**Background**

We build robot cells that load lathes and grinding machines with short round workpieces, raw and finished. The robot's hand must pick a part from a tray, carry it into the machine and seat it against the chuck's stop. We need a pneumatic three-finger parallel gripper, self-centring, size 64, with a yielding pusher in the middle that presses the part home. We expect to buy 1,500 a year. It is a mid-priced product: cost counts, but so does a stopped machine.

**Goals**

- Hold 3.4 kg by friction alone at 6 bar, with a coefficient of 0.1 and a safety factor of 2, whether or not the pusher is in use.
- Grip outside on shafts and inside in bores.
- Move each jaw at least 5 mm, at 100 mm/s.
- Repeat its grip within 0.05 mm.
- Push the part with 5 to 15 N over at least 3.5 mm.
- Run about a million cycles a year.

**Constraints**

- Without fingers: inside a 95 mm circle with the jaws open, 60 mm high, 550 g.
- Air at 2 to 8 bar from our valves, which also hold the pressure if the supply fails. 5 to 60 °C, IP40.
- Wrist, with one jaw at 90°: three M5 screws from above on a 56 mm circle at 30, 150 and 270°, or three M5 from below on a 54 mm circle at 90, 210 and 330°, with 4 mm dowels on that circle at 0 and 180°.
- Air through M5 hose fittings, or through the wrist at 250 and 290° on a 51 mm circle.
- Fingers: two M4 screws 13 mm apart on each jaw, with 6 mm centring sleeves sunk 2.5 mm.
- Our 4 mm round magnetic switches must report open and closed.
- The pusher takes our M5 pressure pads at its centre.

**Design reasoning**

**What 3.4 kg asks of the air**

Friction of 0.1 and a factor of 2 need 3.4 × 9.81 × 2 / 0.1 = 667 N over the three jaws, or 222 N each. I allow a quarter of the piston's force for friction in seals, pivots and guides, so closing needs about 889 N at 6 bar. A 45 mm bore with an 11.94 mm rod gives 0.6 × π/4 × (45² − 11.94²) = 887 N. That gives 3.39 kg, the rating to within rounding. A 40 mm bore gives 687 N, or 2.6 kg. A larger bore eats into the 2.5 mm wall between the cylinder's mouth and the wrist's M5 holes. A second piston in tandem adds at least its own 8 mm and another 6 mm stroke, which takes the height from 50 to 64 mm, over the limit.

Opening uses the full bore and gives 954 N, so gripping inside a bore is slightly stronger. At 8 bar the parts must stand 1,272 N opening and 1,183 N closing, which leaves 318 and 296 N at each jaw after friction.

**One piston for three jaws**

A cylinder outside each jaw would need a 25 mm bore for the same force. With its stroke, piston and end wall it would reach a radius of about 55 mm, a 110 mm circle against the 95 allowed, and the three would still need linking to centre the part. One central piston does both jobs.

To turn its motion through 90°, a 45° wedge is the usual rival. At a friction of 0.1 its sliding face passes on (1 − 0.1)/(1 + 0.1) = 82 %. An elbow lever with 9 mm arms loses about 2 % at its 3 mm pin and about 7 % at its two tips together. I take levers. Both tips move by 9 × sin of the swing, so the ratio stays at 1:1 throughout. The piston's 6 mm stroke swings them 19.5° each way and gives 6 mm at each jaw.

The levers are 6 mm thick, in case-hardened 16MnCr5. At 8 bar each takes 424 N at a tip, and its pin about 600 N in double shear, 42 MPa; a lever that takes the whole force alone sees three times that. The rod's groove pulls the levers down to close the jaws. If one lever takes all 1,183 N at 5 mm from the axis, the 6 mm neck sees 280 MPa in bending and 42 MPa in tension, before the notch effect of its 0.8 mm fillets. The rod is therefore hardened 420 stainless; its fatigue strength at those fillets has yet to be calculated.

**Where the housing splits**

A one-piece body with a bottom cap would mean hooking three levers in blind, through the bore. I split it above the cylinder instead. The barrel is a cup with a 2.5 mm floor, stressed by 8 bar to 0.75 × 0.8 × 22.5² / 2.5² = 49 MPa. The head holds the slots and pivots. Between them a rod guide closes the cylinder, and its cradles hold the levers until they are pinned, in plain sight until the head goes on.

The piston lands on the barrel's floor and on the guide's boss, so the levers need not stop it; they still stop the jaws and fingers. All three housing parts are 6061-T6, hard anodised. Steel would add about 150 g to the barrel alone and break the mass limit.

**Jaws that run a million cycles a year**

The jaws are hardened 420 stainless, ground, and run greased in the head's hard-anodised T-slots. The neck has 0.07 mm of play before coating. Rolling guides would run more freely but need room beside each jaw, where the arm has 7.6 mm of wall.

Each jaw is 31 mm long and stands 1 mm above the head, so a finger sits on the jaw alone. In a loaded grip the play of levers and slots is taken up to one side, which is what repeatability relies on. A thin cover closes the centre, held under the jaws' lips without screws.

**Air and switches**

Each M5 port meets an upright drilling in the wall, which also opens at the wrist face. A 1.8 mm cross drilling leads on into the cylinder, one under the piston and one over it. At 100 mm/s the air there moves at 1,590 × 0.1 / 2.5 = about 63 m/s, far below the speed of sound. Set screws close the wrist feeds when hoses are used; for air through the wrist they come out, and the user plugs the M5 ports.

The piston carries two half-ring magnets. It is 303 stainless, which does not shunt their field; aluminium would save about 50 g. The thin ring between the screw's countersink and the centre seal must still be worked out for the screw's preload. Two C-slots up the barrel take the switches. There are no cables inside.

**A pusher where there is no middle**

A single central plunger has no room: the closed jaws come within 3.8 mm of the axis, over the rod. Three pins go into the solid corners between the slots instead, and carry a star-shaped plate. Each pin is hollow, so that its spring still has 9.5 mm when the star is down. The spring rate is 79,000 × 0.4⁴ / (8 × 3.6³ × 17) = 0.32 N/mm. Compressed by 8.2 to 12.5 mm, the three springs give 8 N raised and 12 N pressed down. A screw in each pin runs in a window and stops it at the top.

**Bar stock at 1,500 a year**

This volume does not repay dies, and a cast cylinder risks leaking pores. Barrel, head, guide, piston, rod and pins start as round bar on a lathe; jaws, levers and star are milled from flat bar; the cover is laser cut. Tools must reach every face: the lever slots open downwards, and the jaw's pocket is milled before hardening, because no wheel reaches its walls. Seals, dowels, screws, balls and magnets are bought; the springs are coiled from spring wire.

**Assembly and service**

The rod goes down through the sealed guide and the piston is screwed on from below, with a socket on the rod's hexagon. The levers are hooked into the rod and laid in their cradles. The head comes down with cover and jaws in place, the pivot pins go in from the flanks, and set screws close their holes. The barrel slides over the piston and six M3 screws hold it. Then the pusher goes in, and the feed seals and the label follow.

For a new piston seal only the barrel comes off. A plugged port in each arm takes fresh grease.

**Check against the brief**

- Payload: 3.39 kg with the pusher free, with nothing to spare and resting on the assumed 75 % efficiency, so to be tested. Missed with the pusher pressed down: its 12 N comes off the 67 N of friction and leaves 2.8 kg with the factor of 2 on the weight alone, or 2.2 kg with it on both. Before release the jaws must get (3.4 × 9.81 + 12) × 2 / 0.1 = 907 N instead of 665 N. Levers with rod arms 1.5 times as long as their jaw arms, and a longer piston stroke, would give 998 N at the same 75 %; levers, pins, guides and outer size must be worked out anew for them, and the grip tested. The model doesn't have these changes yet: it still has levers with equal 9 mm arms and the 6 mm piston stroke.
- Inside and outside grip: met; air drives both directions.
- Stroke: met, 6 mm against 5. Speed: to be tested.
- Repeatability and a million cycles a year: to be tested.
- Pusher: 4.3 mm against 3.5, met; 8 to 12 N, within 5 to 15, met by calculation.
- Size: met, 83.2 mm circle against 95 and 50.3 mm high against 60. Mass: met; the parts add up to about 450 g, under the 485 g I planned for and the 550 g allowed.
- Pressure: the sections above are worked at 8 bar; smooth running at 2 bar is to be tested.
- IP40: the widest running gap is about 0.4 mm, beside the jaws' feet; to be confirmed with the 1 mm probe. Temperature: nitrile seals suit it, being good for about −30 to 100 °C; to be tested.
- Wrist, finger, air and pad interfaces: met; M5 holes on 56 and 54 mm circles, 4 mm dowel holes at 0 and 180°, air feeds on 51 mm and M5 ports, M4 threads 13 mm apart under 6 mm seats 2.5 mm deep, and M5 in the star, all at the brief's angles. Switches: they fit their slots; the switching points are to be tested.
- Price: not costed; parts and assembly must be priced for 1,500 a year before release.

Weak spots that stay open: nothing mechanical holds the part if the air is lost, so the cell's valves must. The barrel has only 0.9 mm of wall outside the M5 through holes, where there is no pressure; what the mounting screws' preload does to it needs a sum. The pad's thread is 3.2 mm long. The jaws run without wipers, so grinding dust can get into their slots: wipers must be added, unless the buyer, who is still to be asked, can keep the dust away. Each millimetre of finger height adds 0.3 N·m of tipping moment on a jaw at 8 bar, and half as much again with the new levers, so a permitted finger length must still be set by test with those.

design.py (build123d, millimetres) builds the pieces and their assembly, and ends with product, the parts list, where each made piece names the folder of its shop programs. Its other words: bodies: what moves as one, the first standing still; joins: how the copies of a body hold; joints: a tree, each at 0 in the pose drawn; stops: copies that meet at the end of a range; loops: pins that close a linkage; springs: their two ends; order: each copy with the way it comes from, and how far; show: about six seconds of the product at work; along: threaded on before the wire is fixed; yearly: how many are made in a year; spec: the ratings, loads, sizes and flows of such a product; turn: leaves its place by turning; drives: what moves each axis; tools: tool points with their payload.

FILE: design.py
"""Pneumatic self-centring three-jaw gripper, size 64, double acting, with a sprung pusher star.

One piston rocks three elbow levers, and each lever moves one jaw along a radial T-slot."""

from collections import namedtuple
from math import asin, ceil, cos, degrees, pi, radians, sin, sqrt, tan

from build123d import *


# Holes: size, pitch or pilot drill, depth of the tap's or reamer's tip, depth of the drill's full diameter
Tapped = namedtuple("Tapped", "d pitch depth drilled")
Reamed = namedtuple("Reamed", "d pilot depth drilled")
DRILL_POINT = 118
LEAD_IN = 0.3  # chamfer at the mouth of a seat
THREAD_LEAD = 0.15  # chamfer outside a thread's diameter
SEAL_LEAD, SEAL_LEAD_ANGLE = 0.8, 25  # of chamfers that an O-ring passes
TAP_LEAD, TAP_ROOM = 3, 1.5  # pitches from the full thread to the tap's tip, and from there to the floor


def blind(d, pitch, full, drilled=0):
    """A blind thread that is full to that depth."""
    depth = round(full + TAP_LEAD * pitch, 1)
    return Tapped(d, pitch, depth, max(drilled, ceil(round(10 * (depth + TAP_ROOM * pitch), 3)) / 10))


# Layout
ARMS = (90, 210, 330)
RECESSES = (30, 150, 270)
STROKE = 6  # of the piston and of each jaw

# Barrel
BARREL_D, BARREL_H, BARREL_EDGE = 63, 21, 0.5
BORE_D, FLOOR_T = 45, 2.5  # fine bored, and honed to Ra 0.2 after anodising
MOUTH_D, MOUTH_DEPTH = 45.8, 6.6  # takes the rod guide, and lets the piston's seal pass the upper cross drilling untouched
MOUTH_RAMP = (MOUTH_D - BORE_D) / 2 / tan(radians(SEAL_LEAD_ANGLE))
MOUNT_PCD, MOUNT_D = 56, 5.2  # ISO 4762 M5 screws from above
WALL_PCD = 54  # circle of the holes in the base
BASE_THREAD = blind(5, 0.8, 8)  # M5 screws from below
BASE_DOWEL, BASE_DOWEL_ANGLES = Reamed(4, 3.8, 6, 7), (0, 180)  # 4 H7 for ISO 8734 dowels
PORT_ANGLES, PORT_Z = (255, 285), 9.5  # A opens, B closes
PORT, PORT_SEAT_D, PORT_SEAT_DEPTH = blind(5, 0.8, 4), 9, 0.5  # M5 air fitting with a stud of 4 and a gasket
FEED_ANGLES, FEED_ZS = (250, 290), (3.7, 15.4)  # cross drillings under and over the piston
BALL_D, BALL_SEAT = 2, Reamed(1.97, 1.8, 2.5, 10)
RISER_PCD = 51
PLUG_L = 3  # flush with the base
RISERS = (blind(3, 0.5, PLUG_L, 11), blind(3, 0.5, PLUG_L, 16.5))  # M3 base feeds, drilled on past the ports
SENSOR_ANGLES, SENSOR_PCD = (13, 47), 58
SENSOR_D, SENSOR_MOUTH = 4.2, 3.2  # C-slots for 4 mm round magnetic switches
LABEL_L, LABEL_H, LABEL_T, LABEL_R, LABEL_Z = 27, 13, 0.1, 1.5, 10  # blank rating label

# Joint between barrel and head
TIE_ANGLES = [arm + side for arm in ARMS for side in (-15, 15)]
TIE_CLEAR, TIE_SEAT_D, TIE_SEAT_DEPTH, TIE_L = 3.4, 6, 6, 20
TIE_THREAD = blind(3, 0.5, 5.5)  # its screw enters 5
DOWEL_D, DOWEL_L = 3, 8
DOWEL_PRESS, DOWEL_SLIP = Reamed(2.97, 2.8, 5, 6), Reamed(3.1, 2.9, 4, 5)

# O-rings (bore, cord) and their grooves (diameter, width)
PISTON_SEAL, PISTON_GROOVE = (41, 2), (41.6, 2.65)
ROD_SEAL, ROD_GROOVE = (12, 1.5), (14.4, 2)
BARREL_SEAL, BARREL_GROOVE = (43, 1.5), (43.4, 2)
CENTRE_SEAL, CENTRE_GROOVE = (6, 1.5), (9.4, 1.2)
FEED_SEAL, FEED_GROOVE, FEED_BOSS_D = (6, 1), (7.8, 0.8), 5.2  # the groove's wall grips the ring until the wrist adapter squeezes it

# Head; heights count from its underside
HEAD_D, HEAD_H, HEAD_EDGE = 77, 20.5, 0.4
ARM_W, ARM_CORNER_R, RECESS_R = 33, 2.5, 6
FLANGE_R, FLANGE_H = 23.5, 2.8  # three flats that cover the bore and clear the mounting screws
FLANGE_EDGE_L = 9  # the chamfer along a flat stops short of the flanks
SLOT_Z, NECK_W, TEE_W, TEE_H = 9.5, 12, 17.8, 4.8
NECK_EDGE, SLOT_FLARE = 0.2, 0.6  # chamfers along a T-slot's top, and up the sides of its mouth
TEE_EDGE = 0.25  # clears the ground root of the jaw's neck
CENTRE_D = 15  # room for the rod's head
PILOT_D = 18  # centres the head on the rod guide's collar
LEVER_SLOT_L, LEVER_SLOT_W, LEVER_SLOT_R, LEVER_SLOT_LEAD = 25, 6.1, 2.6, 0.5  # open to the underside
PIVOT_R, PIVOT_Z = 13.5, 6.2
PIVOT_D, PIVOT_L = 3, 24
PIVOT_HOLE_D = PIVOT_D + 0.02  # a push fit for the m6 pin
GREASE_R, GREASE_D = 22.5, 2  # plugged grease port
FLANK_THREAD, FLANK_SCREW_L = blind(4, 0.7, 4.4), 4

# Jaw; lengths count from its inner end, heights from its sole
JAW_OPEN, JAW_L, JAW_H, JAW_EDGE = 9.8, 31, 12, 0.2
JAW_CORNER, SOLE_EDGE = 0.4, 0.3  # chamfers up the outer end's corners, and round the sole
JAW_PLAY = 0.07  # the guide's coat takes 0.025 of it
JAW_W, FOOT_W, FOOT_H = NECK_W - JAW_PLAY, 17, TEE_H - JAW_PLAY
FINGER_X, FINGER_PITCH = 13.2, 13
SLEEVE_D, SLEEVE_DEPTH = 6, 2.5  # 6 H7 for a finger's centring sleeve
FINGER_THREAD = blind(4, 0.7, 4)
LIP_T = 0.9  # the lip rides over the cover
LIP_OVER, NOSE_W, NOSE_ANGLE = 1.5, 10.8, 30  # the nose under the lip leads the jaw into its slot
TOE_X, TOE_ANGLE = 4.5, 12  # the foot's shoulders slope down to the nose, so that they enter and run on no edge
SLIT_W, SLIT_L = 1.3, 7.4
POCKET_W, POCKET_H, POCKET_R, HOOK_Z = 9.2, 7.5, 1.5, 3.9  # milled to size, since no wheel reaches its walls
RAMP_X, RAMP_D, RAMP_ANGLE = 9, 6, 30  # relief for the lever's swing, and its way into the pocket

# Lever
LEVER_ARM, LEVER_T, HUB_R, WAIST_R, LEVER_FILLET = 9, 6, 3.5, 0.9, 1.6
TIP_SLOT, TIP_NOSE = 5, 1
TIP_PLAY = 0.06  # tips that are finish milled with their bore need more than the 0.02 of wire-cut ones
TIP_D, LEVER_BORE = TIP_SLOT - TIP_PLAY, PIVOT_D + 0.03
SWING = degrees(asin(STROKE / 2 / LEVER_ARM))
POCKET_X = PIVOT_R + STROKE / 2 - JAW_OPEN

# Rod guide: it shuts the cylinder, and holds the levers in place until they are pinned; heights count from the head's underside
ROD_BORE_D = 12
SPIGOT_D, SPIGOT_H, GUIDE_EDGE = MOUTH_D - 0.1, 4, 0.4
BOSS_D, BOSS_H = 18, 2.5  # the rod's bearing under its seal, and the piston's upper stop
COLLAR_D, COLLAR_H, COLLAR_SLOT_W, COLLAR_CORNER_R = PILOT_D - 0.1, 9, 6.2, 1  # the rod's bearing between the levers
SADDLE_FROM, SADDLE_TO, SADDLE_W, SADDLE_H, SADDLE_R = 12.2, 24.5, 5.9, 4, 2.5  # keyed in the head's lever slots
SADDLE_PLAY = 0.15  # a pinned lever's hub is clear of its cradle by so much
CRADLE_Z = PIVOT_Z - HUB_R - SADDLE_PLAY
CRADLE_X = PIVOT_R + (HUB_R + SADDLE_PLAY) * tan(radians(45 / 2))  # foot of the cradle's 45 degree back
EAR_PLAY = 0.05  # the saddles' ends reach over the barrel's rim

# Piston and rod
PISTON_D, PISTON_EDGE, HEADROOM = 44.7, 0.4, 0.4
PISTON_Z = FLOOR_T + STROKE  # it lands on the floor and on the rod guide's boss
PISTON_H = BARREL_H - SPIGOT_H - HEADROOM - PISTON_Z
PAD_D, PAD_H = 30, 1  # landing pad; the air gets in round it
WELL_D, WELL_DEPTH = BOSS_D + 1, BOSS_H - HEADROOM  # room for the boss
PISTON_GROOVE_Z = 2.2
MAGNET_D, MAGNET_BORE, MAGNET_T, MAGNET_GAP = 44, 38, 1.5, 0.6  # two half rings, shut in by their groove and the cylinder
MAGNET_GROOVE, MAGNET_GROOVE_Z = (MAGNET_BORE - 0.2, MAGNET_T + 0.1), 5.7
ROD_SEAT_DEPTH = 1.5
PISTON_SCREW_L, PISTON_SCREW_SUNK, PISTON_CLEAR, PISTON_SINK_D = 10, 0.2, 5.5, 11.6
ROD_Z = PISTON_Z + PISTON_H - WELL_DEPTH - ROD_SEAT_DEPTH
ROD_D, ROD_CAP_H, ROD_EDGE = 11.94, 2.5, 0.5
ROD_NECK_D, ROD_NECK_R, ROD_GROOVE_EDGE = 6, 0.8, 0.4  # the neck bears the piston's whole force through one lever
ROD_NECK_Z = BARREL_H + PIVOT_Z + STROKE / 2 - TIP_SLOT / 2 - ROD_Z
ROD_L = ROD_NECK_Z + TIP_SLOT + ROD_CAP_H
ROD_HEX, ROD_HEX_H = 8, 3  # an 8 mm socket holds the rod against the piston's screw
ROD_THREAD = blind(5, 0.8, 6.1)  # its screw enters 5.7

# Centre cover; it floats in its seat, captive in the jaws' slits
COVER_D, COVER_T, COVER_PLAY, COVER_SEAT_DEPTH = 19.8, 0.8, 0.4, 0.9
COVER_TAB_R, COVER_TAB_CORNER = 10.8, 0.5  # tabs under the jaws' lips

# Pusher
PUSHER_PCD, PUSHER_TRAVEL = 29.5, 4.3
PUSHER_BORE = Reamed(6, 5.8, HEAD_H + 0.7, HEAD_H + 1.5)  # greased; right through, so that the springs stand on the rod guide
VENT_W, VENT_DEPTH = 5, 0.3  # the room under each pin breathes into the pilot bore
WINDOW_W, WINDOW_TOP, WINDOW_FLOOR_R = 4.5, 17.7, 16.3
STAR_D, STAR_ARM_W, STAR_T, STAR_EDGE = 39, 9.6, 4.5, 0.2
STAR_Z = BARREL_H + HEAD_H + PUSHER_TRAVEL  # pressed down, its feet land on the head
STAR_WAIST_R, STAR_CORNER_R = 16, 1.5
STAR_RELIEF_D, STAR_RELIEF_H = 24, 1.3  # clears the jaws when the star is down
STAR_THREAD = Tapped(5, 0.8, STAR_T, STAR_T)  # M5 for the user's pressure pad, which bears on its shoulder
STAR_CLEAR, STAR_SEAT_D, STAR_SEAT_DEPTH, STAR_SINK_D = 3.4, 6.3, 0.6, 6
PIN_D, PIN_L, PIN_EDGE = 5.9, 21.5, 0.2  # 15 of its length stay in the head
PIN_HOLLOW_D, PIN_HOLLOW_L = 4.3, 8.7  # room for its spring
TONGUE_W, TONGUE_H = 4.6, 1.9  # two flats clock the pin in the star and take its screw's torque
PIN_SEAT_L, PIN_SEAT_W, PIN_SEAT_R, PIN_SEAT_DEPTH = PIN_D + 0.06, TONGUE_W + 0.06, 1.1, TONGUE_H - 0.1
PIN_THREAD, STOP_THREAD = blind(3, 0.5, 4.1), Tapped(2, 0.4, PIN_D, PIN_D)  # the star's screw enters 3.75
STAR_SCREW_L, STAR_SCREW_HEAD, STAR_SCREW_K = 6, 5.5, 1.65
STOP_SCREW_L, STOP_HEAD_D, STOP_SPARE = 5, 4, 0.3
PIN_Z = STAR_Z + PIN_SEAT_DEPTH - PIN_L
STOP_Z = BARREL_H + WINDOW_TOP - STOP_HEAD_D / 2
WINDOW_L = PUSHER_TRAVEL + STOP_HEAD_D + STOP_SPARE
SPRING_D, SPRING_WIRE, SPRING_COILS, SPRING_FREE = 4, 0.4, 17, 22  # the three push with 8 N raised and 12 N pressed down
SPRING_L = PIN_Z + PIN_HOLLOW_L - BARREL_H

UP = (Align.CENTER, Align.CENTER, Align.MIN)
DOWN = (Align.CENTER, Align.CENTER, Align.MAX)
OUT = (Align.MIN, Align.CENTER)


def polar(radius, angle, z=0, side=0):
    """The point at that radius along a direction, and that far to its left."""
    c, s = cos(radians(angle)), sin(radians(angle))
    return (radius * c - side * s, radius * s + side * c, z)


def facing(point, angle):
    """A place on an upright face that looks toward that angle."""
    return Plane(point, x_dir=polar(1, angle + 90), z_dir=polar(1, angle)).location


def underside(radius, angle):
    return Location(polar(radius, angle), (180, 0, 0))


def flank(arm, radius, side, z=PIVOT_Z, sunk=0):
    """A place on an arm's left (1) or right (-1) flank."""
    return facing(polar(radius, arm, z, side * (ARM_W / 2 - sunk)), arm + 90 * side)


def point_length(d):
    return d / 2 / tan(radians(DRILL_POINT / 2))


def drilled_hole(d, depth):
    Cylinder(d / 2, depth, align=DOWN, mode=Mode.SUBTRACT)
    with Locations((0, 0, -depth)):
        Cone(0, d / 2, point_length(d), align=DOWN, mode=Mode.SUBTRACT)


def seat(d, depth, lead=LEAD_IN, angle=45):
    """A flat-bottomed hole with a lead-in of that depth."""
    Cylinder(d / 2, depth, align=DOWN, mode=Mode.SUBTRACT)
    Cone(d / 2, d / 2 + 2 * lead * tan(radians(angle)), 2 * lead, mode=Mode.SUBTRACT)


def tapped_hole(thread):
    seat(thread.d, thread.depth, THREAD_LEAD)
    drilled_hole(thread.d - thread.pitch, thread.drilled)


def reamed_hole(hole):
    seat(hole.d, hole.depth)
    drilled_hole(hole.pilot, hole.drilled)


def rim(part, z, radius):
    """The round edge of that radius at that height."""
    return part.edges().filter_by(GeomType.CIRCLE).filter_by(lambda e: abs(e.radius - radius) < 1e-4 and abs(e.arc_center.Z - z) < 1e-4)


def three_arms(angles, tip_d, width, inner_r, corner_r):
    with BuildSketch() as outline:
        with PolarLocations(0, 3, angles[0]):
            Rectangle(tip_d, width, align=OUT)
        Circle(tip_d / 2, mode=Mode.INTERSECT)
        fillet(outline.vertices().filter_by(lambda v: Vector(v).length < width), inner_r)
        corners = [polar(sqrt(tip_d**2 - width**2) / 2, a, side=side * width / 2) for a in angles for side in (1, -1)]
        fillet([outline.vertices().sort_by_distance(corner)[0] for corner in corners], corner_r)
    return outline.sketch


def head_outline():
    return three_arms(ARMS, HEAD_D, ARM_W, RECESS_R, ARM_CORNER_R)


def flange_outline():
    with BuildSketch() as outline:
        RegularPolygon(FLANGE_R, 3, major_radius=False, rotation=ARMS[0])
        Circle(BARREL_D / 2, mode=Mode.INTERSECT)
        add(head_outline())
        fillet(outline.vertices().filter_by(lambda v: Vector(v).length < BARREL_D / 2), RECESS_R)
    return outline.sketch


def star_outline():
    return three_arms(RECESSES, STAR_D, STAR_ARM_W, STAR_WAIST_R, STAR_CORNER_R)


def lever_outline(inner_r=LEVER_FILLET):
    """Pivot at the origin; the jaw's tip lies along +Y and the rod's along -X."""
    lean = degrees(asin((HUB_R - WAIST_R) / LEVER_ARM))
    (hub_x, hub_y, _), (waist_x, waist_y, _) = polar(HUB_R, lean), polar(WAIST_R, lean)
    with BuildSketch() as outline:
        Circle(HUB_R)
        with PolarLocations(0, 2, angular_range=180):
            Polygon((hub_x, hub_y), (waist_x, LEVER_ARM + waist_y), (-waist_x, LEVER_ARM + waist_y), (-hub_x, hub_y), align=None)
        with PolarLocations(LEVER_ARM, 2, 90, 180):
            Circle(TIP_D / 2)
        with PolarLocations(LEVER_ARM + TIP_NOSE, 2, 90, 180):
            Rectangle(TIP_D, TIP_D, align=OUT, mode=Mode.SUBTRACT)
        necks = outline.vertices().filter_by(lambda v: HUB_R + 0.1 < Vector(v).length < LEVER_ARM)
        fillet(necks, inner_r)
    return outline.sketch


def cover_outline():
    with BuildSketch() as outline:
        Circle(COVER_D / 2)
        with PolarLocations(0, 3, ARMS[0]):
            Rectangle(COVER_TAB_R, NECK_W - COVER_PLAY, align=OUT)
        fillet(outline.vertices().filter_by(lambda v: Vector(v).length > COVER_TAB_R), COVER_TAB_CORNER)
    return outline.sketch


def hexagon(across):
    with BuildSketch() as outline:
        RegularPolygon(across / 2, 6, major_radius=False)
    return outline.sketch


def flare_start(width):
    """How far out along its arm a slot of that width starts to open."""
    return sqrt(HEAD_D**2 - width**2) / 2 - SLOT_FLARE


def collar_outline():
    """The third of the collar that lies between two levers, toward +X."""
    with BuildSketch() as outline:
        Circle(COLLAR_D / 2)
        with PolarLocations(0, 3, 60):
            Rectangle(COLLAR_D, COLLAR_SLOT_W, align=OUT, mode=Mode.SUBTRACT)
        split(bisect_by=Plane.YZ.offset(COLLAR_SLOT_W / 2))
        fillet(outline.vertices().filter_by(lambda v: Vector(v).length > ROD_BORE_D / 2), COLLAR_CORNER_R)
    return outline.sketch


def saddle_outline():
    with BuildSketch() as outline:
        with Locations((SADDLE_FROM, 0)):
            RectangleRounded(SADDLE_TO - SADDLE_FROM, SADDLE_W, SADDLE_R, align=OUT)
    return outline.sketch


def nose_line(width):
    back = LIP_OVER + (width - NOSE_W) / 2 * tan(radians(NOSE_ANGLE))
    return [(back, -width / 2), (LIP_OVER, -NOSE_W / 2), (LIP_OVER, NOSE_W / 2), (back, width / 2)]


def jaw_outline(width, nose=False):
    """The neck or the foot, seen from above."""
    with BuildSketch() as outline:
        Rectangle(JAW_L, width, align=OUT)
        chamfer(outline.vertices().group_by(Axis.X)[-1], JAW_CORNER)
        if nose:
            Polygon(*nose_line(2 * width), (-1, width), (-1, -width), align=None, mode=Mode.SUBTRACT)
    return outline.sketch


def make_barrel():
    with BuildPart() as barrel:
        Cylinder(BARREL_D / 2, BARREL_H, align=UP)
        chamfer(barrel.edges().filter_by(GeomType.CIRCLE), BARREL_EDGE)
        with Locations((0, 0, BARREL_H)):
            seat(MOUTH_D, MOUTH_DEPTH, SEAL_LEAD, SEAL_LEAD_ANGLE)
            Hole(BORE_D / 2, BARREL_H - FLOOR_T)
        with Locations((0, 0, BARREL_H - MOUTH_DEPTH)):
            Cone(BORE_D / 2, MOUTH_D / 2, MOUTH_RAMP, align=DOWN, mode=Mode.SUBTRACT)
        # Mounting holes
        with Locations(*[polar(MOUNT_PCD / 2, a, BARREL_H) for a in RECESSES]):
            seat(MOUNT_D, BARREL_H, THREAD_LEAD)
        with Locations(*[underside(WALL_PCD / 2, a) for a in ARMS]):
            tapped_hole(BASE_THREAD)
        with Locations(*[underside(WALL_PCD / 2, a) for a in BASE_DOWEL_ANGLES]):
            reamed_hole(BASE_DOWEL)
        # Screws and dowel for the head
        with Locations(*[underside(WALL_PCD / 2, a) for a in TIE_ANGLES]):
            CounterBoreHole(TIE_CLEAR / 2, TIE_SEAT_D / 2, TIE_SEAT_DEPTH)
        with Locations(polar(MOUNT_PCD / 2, ARMS[0], BARREL_H)):
            reamed_hole(DOWEL_SLIP)
        # Air ways: port, riser from the base, cross drilling into the bore
        for port, feed, z, riser in zip(PORT_ANGLES, FEED_ANGLES, FEED_ZS, RISERS):
            with Locations(facing(polar(BARREL_D / 2 - PORT_SEAT_DEPTH, port, PORT_Z), port)):
                Cylinder(PORT_SEAT_D / 2, 2 * PORT_SEAT_DEPTH, align=UP, mode=Mode.SUBTRACT)
                seat(PORT.d, PORT.depth)
                Hole((PORT.d - PORT.pitch) / 2, PORT.drilled)
            with Locations(underside(RISER_PCD / 2, feed)):
                Hole(FEED_GROOVE[0] / 2, FEED_GROOVE[1])
                Cylinder(FEED_BOSS_D / 2, FEED_GROOVE[1], align=DOWN)
                tapped_hole(riser)
            with Locations(facing(polar(BARREL_D / 2, feed, z), feed)):
                seat(BALL_SEAT.d, BALL_SEAT.depth, THREAD_LEAD)
                Hole(BALL_SEAT.pilot / 2, BALL_SEAT.drilled)
        # Sensor slots
        with BuildSketch():
            with Locations(*[Location(polar(SENSOR_PCD / 2, a), a) for a in SENSOR_ANGLES]):
                Circle(SENSOR_D / 2)
                Rectangle(SENSOR_D, SENSOR_MOUTH, align=OUT)
        extrude(amount=BARREL_H, mode=Mode.SUBTRACT)
    return barrel.part


def make_head():
    with BuildPart() as head:
        extrude(flange_outline(), FLANGE_H)
        extrude(head_outline(), HEAD_H)
        chamfer(head.edges().group_by(Axis.Z)[0] + head.edges().group_by(Axis.Z)[-1], HEAD_EDGE)
        # Chamfers on the flange's flats
        with BuildSketch(Plane.XY.offset(FLANGE_H)):
            with PolarLocations(FLANGE_R + 1, 3, RECESSES[0]):
                SlotCenterToCenter(FLANGE_EDGE_L, 2 * (1 + HEAD_EDGE), rotation=90)
        extrude(amount=-1, taper=45, mode=Mode.SUBTRACT)
        # T-slots with their flared mouths, and the cover's seat where they meet
        depth = HEAD_H - SLOT_Z
        half = [(TEE_W / 2, 0), (TEE_W / 2, TEE_H), (NECK_W / 2 + TEE_EDGE, TEE_H), (NECK_W / 2, TEE_H + TEE_EDGE), (NECK_W / 2, depth - NECK_EDGE), (NECK_W / 2 + 2 * NECK_EDGE, depth + NECK_EDGE)]
        with BuildSketch(*[facing((0, 0, SLOT_Z), a) for a in ARMS]):
            Polygon(*half, *[(-y, z) for y, z in reversed(half)], align=None)
        extrude(amount=HEAD_D, mode=Mode.SUBTRACT)
        for width, height in ((TEE_W, TEE_H), (NECK_W, depth)):
            with BuildSketch(Plane.XY.offset(SLOT_Z)):
                with PolarLocations(flare_start(width), 3, ARMS[0]):
                    Polygon((0, -width / 2), (3, -width / 2 - 3), (3, width / 2 + 3), (0, width / 2), align=None)
            extrude(amount=height, mode=Mode.SUBTRACT)
        with Locations((0, 0, HEAD_H)):
            CounterBoreHole(CENTRE_D / 2, (COVER_D + COVER_PLAY) / 2, COVER_SEAT_DEPTH, depth)
        # Pilot bore and lever slots, each with a lead-in from below
        with Locations(underside(0, 0)):
            seat(PILOT_D, SLOT_Z, LEVER_SLOT_LEAD)
        for grown, height, taper in ((0, SLOT_Z, 0), (LEVER_SLOT_LEAD, LEVER_SLOT_LEAD, 45)):
            with BuildSketch():
                with PolarLocations(PILOT_D / 4, 3, ARMS[0]):
                    RectangleRounded(LEVER_SLOT_L - PILOT_D / 4 + grown, LEVER_SLOT_W + 2 * grown, LEVER_SLOT_R + grown, align=OUT)
            extrude(amount=height, taper=taper, mode=Mode.SUBTRACT)
        # Pivot holes and grease ports
        with Locations(*[flank(a, PIVOT_R, side) for a in ARMS for side in (1, -1)]):
            tapped_hole(FLANK_THREAD)
            Cylinder(PIVOT_HOLE_D / 2, ARM_W / 2, align=DOWN, mode=Mode.SUBTRACT)
        with Locations(*[flank(a, GREASE_R, 1) for a in ARMS]):
            tapped_hole(FLANK_THREAD)
            Cylinder(GREASE_D / 2, ARM_W / 2, align=DOWN, mode=Mode.SUBTRACT)
        # Pusher bores, their vents and the windows of their stop screws
        with Locations(*[polar(PUSHER_PCD / 2, a, HEAD_H) for a in RECESSES]):
            seat(PUSHER_BORE.d, PUSHER_BORE.depth, THREAD_LEAD)
        with BuildSketch():
            with PolarLocations(0, 3, RECESSES[0]):
                Rectangle(PUSHER_PCD / 2, VENT_W, align=OUT)
        extrude(amount=VENT_DEPTH, mode=Mode.SUBTRACT)
        with BuildSketch(*[facing(polar(WINDOW_FLOOR_R, a, WINDOW_TOP - WINDOW_L / 2), a) for a in RECESSES]):
            SlotOverall(WINDOW_L, WINDOW_W, rotation=90)
        extrude(amount=FLANGE_R - WINDOW_FLOOR_R, mode=Mode.SUBTRACT)
        # Threads and dowel for the barrel
        with Locations(*[underside(WALL_PCD / 2, a) for a in TIE_ANGLES]):
            tapped_hole(TIE_THREAD)
        with Locations(underside(MOUNT_PCD / 2, ARMS[0])):
            reamed_hole(DOWEL_PRESS)
    return head.part


def make_rod_guide():
    collar, saddle = collar_outline(), saddle_outline()
    with BuildPart() as guide:
        Cylinder(SPIGOT_D / 2, SPIGOT_H, align=DOWN)
        Cylinder(BOSS_D / 2, SPIGOT_H + BOSS_H, align=DOWN)
        chamfer(rim(guide, -SPIGOT_H, SPIGOT_D / 2) + rim(guide, -SPIGOT_H - BOSS_H, BOSS_D / 2), GUIDE_EDGE)
        # Collar in three parts, with the levers' slots between them
        with BuildSketch():
            with PolarLocations(0, 3, RECESSES[0]):
                add(collar)
        extrude(amount=COLLAR_H)
        chamfer(guide.edges().group_by(Axis.Z)[-1], GUIDE_EDGE)
        # Saddles, each with a cradle for a lever's hub and an ear over the barrel's rim
        with BuildSketch():
            with PolarLocations(0, 3, ARMS[0]):
                add(saddle)
        extrude(amount=SADDLE_H)
        rise = SADDLE_H - CRADLE_Z
        with BuildSketch(*[facing((0, 0, CRADLE_Z), a - 90) for a in ARMS]):
            Polygon((SADDLE_FROM - 1, 0), (CRADLE_X, 0), (CRADLE_X + rise, rise), (SADDLE_FROM - 1, rise), align=None)
        extrude(amount=SADDLE_W, both=True, mode=Mode.SUBTRACT)
        with BuildSketch():
            Circle(SADDLE_TO + 1)
            Circle(SPIGOT_D / 2, mode=Mode.SUBTRACT)
        extrude(amount=EAR_PLAY, mode=Mode.SUBTRACT)
        # Groove for the barrel's seal, rod bore with the rod's seal
        with BuildSketch(Plane.XY.offset(-SPIGOT_H / 2)):
            Circle(MOUTH_D / 2)
            Circle(BARREL_GROOVE[0] / 2, mode=Mode.SUBTRACT)
        extrude(amount=BARREL_GROOVE[1] / 2, both=True, mode=Mode.SUBTRACT)
        with Locations(Location((0, 0, -SPIGOT_H - BOSS_H), (180, 0, 0)), Location((0, 0, COLLAR_H))):
            seat(ROD_BORE_D, COLLAR_H)
        with Locations((0, 0, -SPIGOT_H / 2)):
            Cylinder(ROD_GROOVE[0] / 2, ROD_GROOVE[1], mode=Mode.SUBTRACT)
    return guide.part


def make_jaw():
    with BuildPart() as jaw:
        extrude(jaw_outline(FOOT_W, nose=True), FOOT_H)
        chamfer(jaw.edges().group_by(Axis.Z)[0], SOLE_EDGE)
        with Locations(Location((TOE_X, 0, FOOT_H), (0, -TOE_ANGLE, 0))):
            Box(TOE_X, 2 * FOOT_W, FOOT_H, align=(Align.MAX, Align.CENTER, Align.MIN), mode=Mode.SUBTRACT)
        extrude(Pos(Z=FOOT_H / 2) * jaw_outline(JAW_W), JAW_H - FOOT_H / 2)
        chamfer(jaw.edges().group_by(Axis.Z)[-1], JAW_EDGE)
        # Inner end: a tapered nose under the lip, and the slit for the cover
        with BuildSketch():
            Polygon(*nose_line(2 * FOOT_W), (-1, FOOT_W), (-1, -FOOT_W), align=None)
        extrude(amount=JAW_H - LIP_T, mode=Mode.SUBTRACT)
        with Locations((0, 0, JAW_H - LIP_T)):
            Box(SLIT_L, FOOT_W, SLIT_W, align=(Align.MIN, Align.CENTER, Align.MAX), mode=Mode.SUBTRACT)
        # Pocket for the lever's tip, the channel that leads to it, and the ramp behind it
        with BuildSketch():
            with Locations((POCKET_X, 0)):
                RectangleRounded(TIP_SLOT, POCKET_W, POCKET_R)
        extrude(amount=POCKET_H, mode=Mode.SUBTRACT)
        Box(POCKET_X, POCKET_W, HOOK_Z, align=(Align.MIN, Align.CENTER, Align.MIN), mode=Mode.SUBTRACT)
        with BuildSketch():
            with Locations((RAMP_X, 0)):
                SlotCenterToCenter(LEVER_T, RAMP_D, rotation=90)
        extrude(amount=FOOT_H, taper=RAMP_ANGLE, mode=Mode.SUBTRACT)
        # Finger holes
        with Locations((FINGER_X, 0, JAW_H), (FINGER_X + FINGER_PITCH, 0, JAW_H)):
            seat(SLEEVE_D, SLEEVE_DEPTH, THREAD_LEAD)
            with Locations((0, 0, -SLEEVE_DEPTH)):
                tapped_hole(FINGER_THREAD)
    return jaw.part


def make_lever():
    with BuildPart() as lever:
        extrude(lever_outline(), LEVER_T / 2, both=True)
        Hole(LEVER_BORE / 2)
        chamfer(lever.edges().filter_by(GeomType.CIRCLE).filter_by(lambda e: abs(e.radius - LEVER_BORE / 2) < 1e-4), LEAD_IN)
    return lever.part


def make_rod():
    with BuildPart() as rod:
        Cylinder(ROD_D / 2, ROD_L, align=UP)
        chamfer(rim(rod, ROD_L, ROD_D / 2), ROD_EDGE)
        chamfer(rim(rod, 0, ROD_D / 2), SEAL_LEAD, angle=SEAL_LEAD_ANGLE, reference=rod.faces().filter_by(GeomType.CYLINDER)[0])
        extrude(Pos(Z=ROD_L) * hexagon(ROD_HEX), ROD_HEX_H)
        chamfer(rod.edges().group_by(Axis.Z)[-1], LEAD_IN)
        # Groove for the levers' tips
        with BuildSketch(Plane.XY.offset(ROD_NECK_Z)):
            Circle(ROD_D)
            Circle(ROD_NECK_D / 2, mode=Mode.SUBTRACT)
        extrude(amount=TIP_SLOT, mode=Mode.SUBTRACT)
        chamfer(rim(rod, ROD_NECK_Z, ROD_D / 2) + rim(rod, ROD_NECK_Z + TIP_SLOT, ROD_D / 2), ROD_GROOVE_EDGE)
        fillet(rim(rod, ROD_NECK_Z, ROD_NECK_D / 2) + rim(rod, ROD_NECK_Z + TIP_SLOT, ROD_NECK_D / 2), ROD_NECK_R)
        with Locations(underside(0, 0)):
            tapped_hole(ROD_THREAD)
    return rod.part


def make_piston():
    with BuildPart() as piston:
        Cylinder(PAD_D / 2, PAD_H, align=UP)
        with Locations((0, 0, PAD_H)):
            Cylinder(PISTON_D / 2, PISTON_H - PAD_H, align=UP)
        chamfer(rim(piston, PAD_H, PISTON_D / 2) + rim(piston, PISTON_H, PISTON_D / 2), PISTON_EDGE)
        # Grooves for the seal and the magnet
        for z, (d, width) in ((PISTON_GROOVE_Z, PISTON_GROOVE), (MAGNET_GROOVE_Z, MAGNET_GROOVE)):
            with BuildSketch(Plane.XY.offset(z)):
                Circle(BORE_D / 2)
                Circle(d / 2, mode=Mode.SUBTRACT)
            extrude(amount=width, mode=Mode.SUBTRACT)
        # The well, the rod's seat with its seal, and the screw's countersink
        with Locations((0, 0, PISTON_H)):
            seat(WELL_D, WELL_DEPTH)
        with Locations((0, 0, PISTON_H - WELL_DEPTH)):
            seat(ROD_BORE_D, ROD_SEAT_DEPTH)
            Hole(CENTRE_GROOVE[0] / 2, ROD_SEAT_DEPTH + CENTRE_GROOVE[1])
        with Locations(underside(0, 0)):
            CounterSinkHole(PISTON_CLEAR / 2, PISTON_SINK_D / 2, counter_sink_angle=90)
    return piston.part


def make_cover():
    with BuildPart() as cover:
        extrude(cover_outline(), COVER_T)
    return cover.part


def make_star():
    with BuildPart() as star:
        extrude(star_outline(), STAR_T)
        chamfer(star.edges().group_by(Axis.Z)[-1], STAR_EDGE)
        Cylinder(STAR_RELIEF_D / 2, STAR_RELIEF_H, align=UP, mode=Mode.SUBTRACT)
        with Locations((0, 0, STAR_T)):
            seat(STAR_THREAD.d, STAR_THREAD.depth, STAR_EDGE)
        # Seats for the pins' tongues, and their screws' countersinks
        with BuildSketch():
            with PolarLocations(PUSHER_PCD / 2, 3, RECESSES[0]):
                RectangleRounded(PIN_SEAT_L, PIN_SEAT_W, PIN_SEAT_R)
        extrude(amount=PIN_SEAT_DEPTH, mode=Mode.SUBTRACT)
        with PolarLocations(PUSHER_PCD / 2, 3, RECESSES[0]):
            with Locations((0, 0, STAR_T)):
                Hole(STAR_SEAT_D / 2, STAR_SEAT_DEPTH)
            with Locations((0, 0, STAR_T - STAR_SEAT_DEPTH)):
                CounterSinkHole(STAR_CLEAR / 2, STAR_SINK_D / 2, counter_sink_angle=90)
    return star.part


def make_pusher_pin():
    with BuildPart() as pin:
        Cylinder(PIN_D / 2, PIN_L, align=UP)
        chamfer(pin.edges().filter_by(GeomType.CIRCLE), PIN_EDGE)
        with BuildSketch(Plane.XY.offset(PIN_L)):
            Circle(PIN_D)
            Rectangle(2 * PIN_D, TONGUE_W, mode=Mode.SUBTRACT)
        extrude(amount=-TONGUE_H, mode=Mode.SUBTRACT)
        with Locations((0, 0, PIN_L)):
            tapped_hole(PIN_THREAD)
        with Locations(underside(0, 0)):
            seat(PIN_HOLLOW_D, PIN_HOLLOW_L, PIN_EDGE)
        with Locations(facing((PIN_D / 2, 0, STOP_Z - PIN_Z), 0)):
            seat(STOP_THREAD.d, STOP_THREAD.depth, THREAD_LEAD)
    return pin.part


def make_pusher_spring():
    with BuildPart() as spring:
        Cylinder(SPRING_D / 2, SPRING_L, align=UP)
        Hole(SPRING_D / 2 - SPRING_WIRE)
    return spring.part


# Bought parts


def hex_socket(across, depth):
    return extrude(hexagon(across), -depth, mode=Mode.PRIVATE)


def cross_recess(across, depth):
    with BuildPart() as recess:
        Box(across, across / 4, depth, align=DOWN)
        Box(across / 4, across, depth, align=DOWN)
        Cone(across / 6, across / 2, depth, align=DOWN, mode=Mode.INTERSECT)
    return recess.part


def make_set_screw(d, length):
    with BuildPart() as screw:
        Cylinder(d / 2, length, align=DOWN)
        chamfer(screw.edges().sort_by(Axis.Z)[0], 0.12 * d)
        add(hex_socket(d / 2, 0.39 * d), mode=Mode.SUBTRACT)
    return screw.part


def make_housing_screw(d=TIE_THREAD.d, head=5.5, key=2.5):
    with BuildPart() as screw:
        Cylinder(d / 2, TIE_L, align=DOWN)
        Cylinder(head / 2, d, align=UP)
        chamfer(rim(screw, -TIE_L, d / 2) + rim(screw, d, head / 2), 0.1 * d)
        with Locations((0, 0, d)):
            add(hex_socket(key, 0.55 * d), mode=Mode.SUBTRACT)
    return screw.part


def make_piston_screw(d=ROD_THREAD.d, head=11.2, key=3):
    with BuildPart() as screw:
        Cylinder(d / 2, PISTON_SCREW_L, align=DOWN)
        Cone(d / 2, head / 2, (head - d) / 2, align=DOWN)
        chamfer(rim(screw, -PISTON_SCREW_L, d / 2), 0.1 * d)
        add(hex_socket(key, 0.44 * d), mode=Mode.SUBTRACT)
    return screw.part


def make_star_screw(d=PIN_THREAD.d):
    cone = (STAR_SCREW_HEAD - d) / 2
    with BuildPart() as screw:
        Cylinder(d / 2, STAR_SCREW_L, align=DOWN)
        Cylinder(STAR_SCREW_HEAD / 2, STAR_SCREW_K - cone, align=DOWN)
        with Locations((0, 0, cone - STAR_SCREW_K)):
            Cone(d / 2, STAR_SCREW_HEAD / 2, cone, align=DOWN)
        chamfer(rim(screw, -STAR_SCREW_L, d / 2), 0.1 * d)
        add(cross_recess(d, 0.6 * d), mode=Mode.SUBTRACT)
    return screw.part


def make_stop_screw(d=STOP_THREAD.d, head_h=1.6):
    with BuildPart() as screw:
        Cylinder(d / 2, STOP_SCREW_L, align=DOWN)
        Cylinder(STOP_HEAD_D / 2, head_h, align=UP)
        fillet(rim(screw, head_h, STOP_HEAD_D / 2), head_h / 2)
        chamfer(rim(screw, -STOP_SCREW_L, d / 2), 0.12 * d)
        with Locations((0, 0, head_h)):
            add(cross_recess(1.1 * d, 0.6 * d), mode=Mode.SUBTRACT)
    return screw.part


def make_dowel(d, length):
    with BuildPart() as dowel:
        Cylinder(d / 2, length, align=UP)
        chamfer(dowel.edges().filter_by(GeomType.CIRCLE), 0.1 * d)
    return dowel.part


def make_o_ring(bore, cord):
    with BuildPart() as ring:
        Torus((bore + cord) / 2, cord / 2)
    return ring.part


def make_ball():
    with BuildPart() as ball:
        Sphere(BALL_D / 2)
    return ball.part


def make_magnet():
    with BuildPart() as magnet:
        with BuildSketch():
            Circle(MAGNET_D / 2)
            Circle(MAGNET_BORE / 2, mode=Mode.SUBTRACT)
            with Locations((MAGNET_GAP / 2, 0)):
                Rectangle(MAGNET_D, MAGNET_D, align=OUT, mode=Mode.INTERSECT)
        extrude(amount=MAGNET_T)
    return magnet.part


def make_label():
    with BuildPart() as label:
        with BuildSketch(Plane.YZ):
            RectangleRounded(BARREL_D * sin(LABEL_L / BARREL_D), LABEL_H, LABEL_R)
        extrude(amount=BARREL_D)
        Cylinder(BARREL_D / 2 + LABEL_T, BARREL_H, mode=Mode.INTERSECT)
        Cylinder(BARREL_D / 2, BARREL_H, mode=Mode.SUBTRACT)
    return label.part

# Heights in the product
AXLE_Z = BARREL_H + PIVOT_Z
JAW_Z = BARREL_H + SLOT_Z
SEAL_Z = BARREL_H - SPIGOT_H / 2
FLANK_SCREW_SUNK = ARM_W / 2 - PIVOT_L / 2 - FLANK_SCREW_L - 0.1  # the pin keeps a little end play
STAR_SCREW_Z = STAR_Z + STAR_T - STAR_SEAT_DEPTH - (STAR_SINK_D - PIN_THREAD.d) / 2 + STAR_SCREW_K
MAGNET_ANGLES = (0, 180)
FLANK_SCREWS = [(a, r, side) for a in ARMS for r, side in ((PIVOT_R, 1), (PIVOT_R, -1), (GREASE_R, 1))]

if __name__ == "__main__":
    jaw, lever, pusher_pin, spring = make_jaw(), make_lever(), make_pusher_pin(), make_pusher_spring()
    pivot_pin, ball, feed_seal, magnet = make_dowel(PIVOT_D, PIVOT_L), make_ball(), make_o_ring(*FEED_SEAL), make_magnet()
    flank_screw, base_plug = make_set_screw(FLANK_THREAD.d, FLANK_SCREW_L), make_set_screw(RISERS[0].d, PLUG_L)
    housing_screw, star_screw, stop_screw = make_housing_screw(), make_star_screw(), make_stop_screw()
    assembly = Compound(children=[
        Location((0, 0, 0)) * make_barrel(),  # Barrel-1
        Location((0, 0, BARREL_H)) * make_head(),  # Head-1
        Location((0, 0, BARREL_H)) * make_rod_guide(),  # Rod guide-1
        Location((0, 0, SEAL_Z)) * make_o_ring(*BARREL_SEAL),  # Barrel seal-1
        Location((0, 0, SEAL_Z)) * make_o_ring(*ROD_SEAL),  # Rod seal-1
        Location(polar(MOUNT_PCD / 2, ARMS[0], BARREL_H + DOWEL_PRESS.depth - DOWEL_L)) * make_dowel(DOWEL_D, DOWEL_L),  # Dowel-1
        *[Pos(Z=TIE_SEAT_DEPTH) * underside(WALL_PCD / 2, a) * housing_screw for a in TIE_ANGLES],  # Housing screw
        *[Location(polar(BARREL_D / 2 - BALL_D / 2, a, z)) * ball for a, z in zip(FEED_ANGLES, FEED_ZS)],  # Ball plug
        *[underside(RISER_PCD / 2, a) * base_plug for a in FEED_ANGLES],  # Base plug
        *[Location(polar(RISER_PCD / 2, a, FEED_SEAL[1] / 2)) * feed_seal for a in FEED_ANGLES],  # Feed seal
        Location((0, 0, LABEL_Z), ARMS[2]) * make_label(),  # Label-1
        Location((0, 0, PISTON_Z)) * make_piston(),  # Piston-1
        Location((0, 0, PISTON_Z + PISTON_GROOVE_Z + PISTON_GROOVE[1] / 2)) * make_o_ring(*PISTON_SEAL),  # Piston seal-1
        Location((0, 0, ROD_Z - CENTRE_GROOVE[1] / 2)) * make_o_ring(*CENTRE_SEAL),  # Centre seal-1
        *[Location((0, 0, PISTON_Z + MAGNET_GROOVE_Z), a) * magnet for a in MAGNET_ANGLES],  # Magnet
        Location((0, 0, ROD_Z)) * make_rod(),  # Rod-1
        Location((0, 0, PISTON_Z + PISTON_SCREW_SUNK), (180, 0, 0)) * make_piston_screw(),  # Piston screw-1
        *[Location(polar(PIVOT_R, a, AXLE_Z), a) * Rot(Y=SWING) * Rot(X=90) * lever for a in ARMS],  # Lever
        *[facing(polar(PIVOT_R, a, AXLE_Z, -PIVOT_L / 2), a + 90) * pivot_pin for a in ARMS],  # Pivot pin
        *[flank(a, r, side, AXLE_Z, FLANK_SCREW_SUNK) * flank_screw for a, r, side in FLANK_SCREWS],  # Flank screw
        *[Location(polar(JAW_OPEN, a, JAW_Z), a) * jaw for a in ARMS],  # Jaw
        Location((0, 0, BARREL_H + HEAD_H - COVER_SEAT_DEPTH)) * make_cover(),  # Cover-1
        *[Location(polar(PUSHER_PCD / 2, a, BARREL_H)) * spring for a in RECESSES],  # Pusher spring
        *[Location(polar(PUSHER_PCD / 2, a, PIN_Z), a) * pusher_pin for a in RECESSES],  # Pusher pin
        *[facing(polar(PUSHER_PCD / 2 + PIN_D / 2, a, STOP_Z), a) * stop_screw for a in RECESSES],  # Stop screw
        Location((0, 0, STAR_Z)) * make_star(),  # Star-1
        *[Location(polar(PUSHER_PCD / 2, a, STAR_SCREW_Z), a) * star_screw for a in RECESSES],  # Star screw
    ])


def copies(name, count=3):
    return [f"{name}-{k}" for k in range(1, count + 1)]


def o_ring(size):
    return {"bought": f"ORING {size[0]}x{size[1]}", "material": "rubber NBR", "finish": "black rubber"}


EACH_ARM = list(enumerate(ARMS, 1))
EACH_RECESS = list(enumerate(RECESSES, 1))
TIP_REACH = LEVER_ARM * cos(radians(SWING))
FROM_ABOVE, FROM_BELOW = [0, 0, 1], [0, 0, -1]
HOOKING_ANGLE = 12  # a lever is tipped so far, to pass over its saddle
WORKING_BAR, MOST_BAR = 6, 8
OPENING_N = round(WORKING_BAR / 10 * pi / 4 * BORE_D**2)
CLOSING_N = round(WORKING_BAR / 10 * pi / 4 * (BORE_D**2 - ROD_D**2))
JAW_N = round(0.75 * CLOSING_N / 3)  # seals, pivots and guides take about a quarter

# Supply: compressed air, 2 to 8 bar, from an outside 5/2 valve; nothing inside is electric.
# Port A or its base feed, riser, lower cross drilling: under the piston, opens the jaws.
# Port B or its base feed, riser, upper cross drilling: over the piston, closes them.
# The base feeds are plugged as drawn. The levers are 1:1. The piston's magnet works the user's 24 V switches in the two C-slots.
product = {
    "name": "Pneumatic three-jaw gripper, size 64, with pusher",
    "yearly": 1500,
    "pieces": {
        "Barrel": {"folder": "barrel", "material": "aluminium 6061-T6", "finish": "#34332f anodised aluminium"},
        "Head": {"folder": "head", "material": "aluminium 6061-T6", "finish": "#34332f anodised aluminium"},
        "Rod guide": {"folder": "rod_guide", "material": "aluminium 6061-T6", "finish": "#34332f anodised aluminium"},
        "Jaw": {"folder": "jaw", "material": "stainless steel 420", "finish": "stainless steel"},
        "Lever": {"folder": "lever", "material": "case-hardening steel 16MnCr5", "finish": "steel"},
        "Rod": {"folder": "rod", "material": "stainless steel 420", "finish": "stainless steel"},
        "Piston": {"folder": "piston", "material": "stainless steel 303", "finish": "stainless steel"},
        "Cover": {"folder": "cover", "material": "stainless steel 304", "finish": "stainless steel"},
        "Star": {"folder": "star", "material": "aluminium 6061-T6", "finish": "aluminium"},
        "Pusher pin": {"folder": "pusher_pin", "material": "stainless steel 303", "finish": "stainless steel"},
        "Pusher spring": {"folder": "pusher_spring", "material": "spring steel", "finish": "steel"},
        "Barrel seal": o_ring(BARREL_SEAL),
        "Rod seal": o_ring(ROD_SEAL),
        "Piston seal": o_ring(PISTON_SEAL),
        "Centre seal": o_ring(CENTRE_SEAL),
        "Feed seal": o_ring(FEED_SEAL),
        "Dowel": {"bought": f"ISO2338 {DOWEL_D}x{DOWEL_L}"},
        "Pivot pin": {"bought": f"hardened ground dowel pin ISO 8734, {PIVOT_D} x {PIVOT_L}", "material": "bearing steel 100Cr6", "finish": "steel", "grams": 1.3},
        "Housing screw": {"bought": f"ISO4762 M3x{TIE_L}"},
        "Piston screw": {"bought": f"ISO10642 M5x{PISTON_SCREW_L}"},
        "Flank screw": {"bought": f"ISO4026 M4x{FLANK_SCREW_L}", "finish": "zinc steel"},
        "Base plug": {"bought": f"ISO4026 M3x{PLUG_L}", "finish": "zinc steel"},
        "Stop screw": {"bought": f"ISO7045 M2x{STOP_SCREW_L}", "finish": "stainless steel"},
        "Star screw": {"bought": f"countersunk cross-recess screw ISO 7046, M3 x {STAR_SCREW_L}", "material": "stainless steel 304", "finish": "stainless steel", "grams": 0.4,
                       "threads": [{"male": True, "d": PIN_THREAD.d, "pitch": PIN_THREAD.pitch, "from": [0, 0, -STAR_SCREW_K], "to": [0, 0, -STAR_SCREW_L]}]},
        "Ball plug": {"bought": f"BALL {BALL_D}"},
        "Magnet": {"bought": f"plastic-bonded neodymium half-ring magnet {MAGNET_D} x {MAGNET_BORE} x {MAGNET_T}", "material": "neodymium", "finish": "dark grey plastic", "grams": 1.7},
        "Label": {"bought": f"self-adhesive polyester label {LABEL_L} x {LABEL_H}", "material": "PET", "finish": "white plastic", "grams": 0.05},
    },
    "bodies": {
        "housing": ["Barrel-1", "Head-1", "Rod guide-1"],
        "piston": ["Piston-1", "Piston seal-1", "Centre seal-1", *copies("Magnet", 2), "Rod-1", "Piston screw-1"],
        **{f"lever {k}": [f"Lever-{k}"] for k, a in EACH_ARM},
        **{f"jaw {k}": [f"Jaw-{k}"] for k, a in EACH_ARM},
        "pusher": ["Star-1", *copies("Pusher pin"), *copies("Stop screw"), *copies("Star screw")],
    },
    "joins": [
        ["Dowel-1", "Head-1", "press"],
        *[[name, "Barrel-1", "press"] for name in copies("Ball plug", 2)],
        *[[name, "Barrel-1", "glue"] for name in copies("Base plug", 2)],  # anaerobic thread sealant, which makes them airtight
        ["Piston screw-1", "Rod-1", "glue"],
        *[[name, "Head-1", "glue"] for name in copies("Flank screw", len(FLANK_SCREWS))],
        *[[f"{screw}-{k}", f"Pusher pin-{k}", "glue"] for screw in ("Star screw", "Stop screw") for k, a in EACH_RECESS],
        *[[name, "Piston-1", "glue"] for name in copies("Magnet", 2)],  # an elastic glue; the groove takes the blows
        ["Label-1", "Barrel-1", "glue"],
    ],
    "joints": [
        {"name": "piston", "type": "slide", "on": "housing", "moves": "piston", "at": [0, 0, SEAL_Z], "axis": [0, 0, 1], "range": [-STROKE, 0]},
        *[{"name": f"lever {k}", "type": "hinge", "on": "housing", "moves": f"lever {k}", "at": polar(PIVOT_R, a, AXLE_Z), "axis": polar(1, a + 90), "range": [-2 * SWING, 0]} for k, a in EACH_ARM],
        *[{"name": f"jaw {k}", "type": "slide", "on": "housing", "moves": f"jaw {k}", "at": polar(JAW_OPEN + JAW_L / 2, a, JAW_Z + FOOT_H / 2), "axis": polar(1, a), "range": [-STROKE, 0]} for k, a in EACH_ARM],
        {"name": "pusher", "type": "slide", "on": "housing", "moves": "pusher", "at": [0, 0, STOP_Z], "axis": [0, 0, 1], "range": [-PUSHER_TRAVEL, 0]},
    ],
    "loops": [
        *[{"type": "slot", "between": ["piston", f"lever {k}"], "at": polar(PIVOT_R - TIP_REACH, a, AXLE_Z + STROKE / 2), "axis": polar(1, a + 90), "along": polar(1, a)} for k, a in EACH_ARM],
        *[{"type": "slot", "between": [f"jaw {k}", f"lever {k}"], "at": polar(PIVOT_R + STROKE / 2, a, AXLE_Z + TIP_REACH), "axis": polar(1, a + 90), "along": [0, 0, 1]} for k, a in EACH_ARM],
    ],
    "stops": [
        {"joint": "piston", "at": 0, "between": ["Piston-1", "Rod guide-1"]},
        {"joint": "piston", "at": -STROKE, "between": ["Piston-1", "Barrel-1"]},
        {"joint": "pusher", "at": 0, "between": ["Stop screw-1", "Head-1"]},
        {"joint": "pusher", "at": -PUSHER_TRAVEL, "between": ["Star-1", "Head-1"]},
    ],
    "springs": [{"copy": f"Pusher spring-{k}", "from": ["housing", polar(PUSHER_PCD / 2, a, BARREL_H)], "to": ["pusher", polar(PUSHER_PCD / 2, a, BARREL_H + SPRING_L)]} for k, a in EACH_RECESS],
    "drives": [{"joint": "piston", "by": ["Barrel-1", "Piston-1"], "rated": CLOSING_N, "peak": round(CLOSING_N * MOST_BAR / WORKING_BAR), "speed": 100}],
    # The payload is the gripper's own rating, at a friction of 0.1 and a factor of 2; work that holds the star down has 0.6 kg less at that factor
    "tools": [{"on": "Jaw-1", "at": [0, 0, STAR_Z + STAR_T], "payload_kg": 3.4}],
    "order": [
        {"put": ["Rod guide-1"]},
        {"put": ["Rod seal-1", "Barrel seal-1"], "from": FROM_BELOW, "travel": 10},
        {"put": ["Rod-1"], "from": FROM_ABOVE, "travel": 20},
        {"group": "piston", "steps": [
            {"put": ["Piston-1"]},
            *[{"put": [f"Magnet-{k}"], "from": polar(1, a), "travel": MAGNET_D / 2 + 2} for k, a in enumerate(MAGNET_ANGLES, 1)],
            {"put": ["Centre seal-1"], "from": FROM_ABOVE, "travel": 6},
            {"put": ["Piston seal-1"], "from": FROM_BELOW, "travel": 6},
        ]},
        {"put": ["@piston"], "from": FROM_BELOW, "travel": 6},
        {"put": ["Piston screw-1"], "from": FROM_BELOW, "travel": 15},
        # Each lever is hooked into the rod's groove and laid in its cradle, where its bore lies within 0.35 of the pivot's axis
        *[{"put": [f"Lever-{k}"], "turn": {"at": polar(PIVOT_R - TIP_REACH, a, AXLE_Z + STROKE / 2), "axis": polar(1, a - 90), "angle": HOOKING_ANGLE},
           "path": [polar(5, a), [0, 0, 15]]} for k, a in EACH_ARM],
        {"group": "head", "steps": [
            {"put": ["Head-1"]},
            {"put": ["Dowel-1"], "from": FROM_BELOW, "travel": 10},
            {"put": ["Cover-1"], "from": FROM_ABOVE, "travel": 5},
            *[{"put": [f"Jaw-{k}"], "from": polar(1, a), "travel": JAW_L} for k, a in EACH_ARM],
        ]},
        # Collar and saddles lead the head down; the levers' round tips find the pockets of jaws that stand within 0.7 of open
        {"put": ["@head"], "from": FROM_ABOVE, "travel": 25},
        *[{"put": [f"Pivot pin-{k}"], "from": polar(1, a + 90), "travel": 30} for k, a in EACH_ARM],
        *[{"put": [f"Flank screw-{k}"], "from": polar(1, a + 90 * side), "travel": 6} for k, (a, r, side) in enumerate(FLANK_SCREWS, 1)],
        {"group": "barrel", "steps": [
            {"put": ["Barrel-1"]},
            *[{"put": [f"Ball plug-{k}"], "from": polar(1, a), "travel": 4} for k, a in enumerate(FEED_ANGLES, 1)],
            {"put": copies("Base plug", 2), "from": FROM_BELOW, "travel": 5},
        ]},
        {"put": ["@barrel"], "from": FROM_BELOW, "travel": 20},
        {"put": copies("Housing screw", 6), "from": FROM_BELOW, "travel": 30},
        {"group": "pusher", "steps": [
            {"put": ["Star-1"]},
            {"put": copies("Pusher pin"), "from": FROM_BELOW, "travel": 5},
            {"put": copies("Star screw"), "from": FROM_ABOVE, "travel": 10},
            {"put": copies("Pusher spring"), "from": FROM_BELOW, "travel": 12},  # grease keeps them in the pins
        ]},
        {"put": ["@pusher"], "from": FROM_ABOVE, "travel": 25},
        *[{"put": [f"Stop screw-{k}"], "from": polar(1, a), "travel": 10} for k, a in EACH_RECESS],
        {"put": copies("Feed seal", 2), "from": FROM_BELOW, "travel": 5},
        {"put": ["Label-1"], "from": polar(1, ARMS[2]), "travel": 10},
    ],
    "show": [
        {"move": {"piston": -STROKE}, "seconds": 0.8},
        {"move": {"piston": 0}, "seconds": 0.8},
        {"move": {"pusher": -PUSHER_TRAVEL}, "seconds": 0.8},  # the work is pressed onto the star
        {"move": {"piston": -STROKE}, "seconds": 1},  # gripped
        {"move": {"piston": 0}, "seconds": 1},  # let go
        {"move": {"pusher": 0}, "seconds": 0.6},  # and pushed home
    ],
    "spec": {
        "grams": 485,
        "ip": 40,
        "flows": [{"of": "air", "bar": MOST_BAR, "in": polar(BARREL_D / 2 - 2, port, PORT_Z), "out": polar(BORE_D / 2 - 0.7, feed, z), "bore": 1.5} for port, feed, z in zip(PORT_ANGLES, FEED_ANGLES, FEED_ZS)],
        "loads": [{"in": "Barrel-1", "bar": MOST_BAR}, {"joint": "piston", "newtons": round(OPENING_N * MOST_BAR / WORKING_BAR)},
                  {"on": "Jaw-1", "newtons": 300, "way": [0, 1, 0], "at": [0, JAW_OPEN + FINGER_X + FINGER_PITCH / 2, JAW_Z + JAW_H]}],
        # The three jaws share one piston: each is listed with a third of its force
        "work": [{"drive": "piston", "by": "fluid", "out": f"jaw {k}", "travel": STROKE, "newtons": JAW_N, "rated": round(CLOSING_N / 3)} for k, a in EACH_ARM],
    },
}
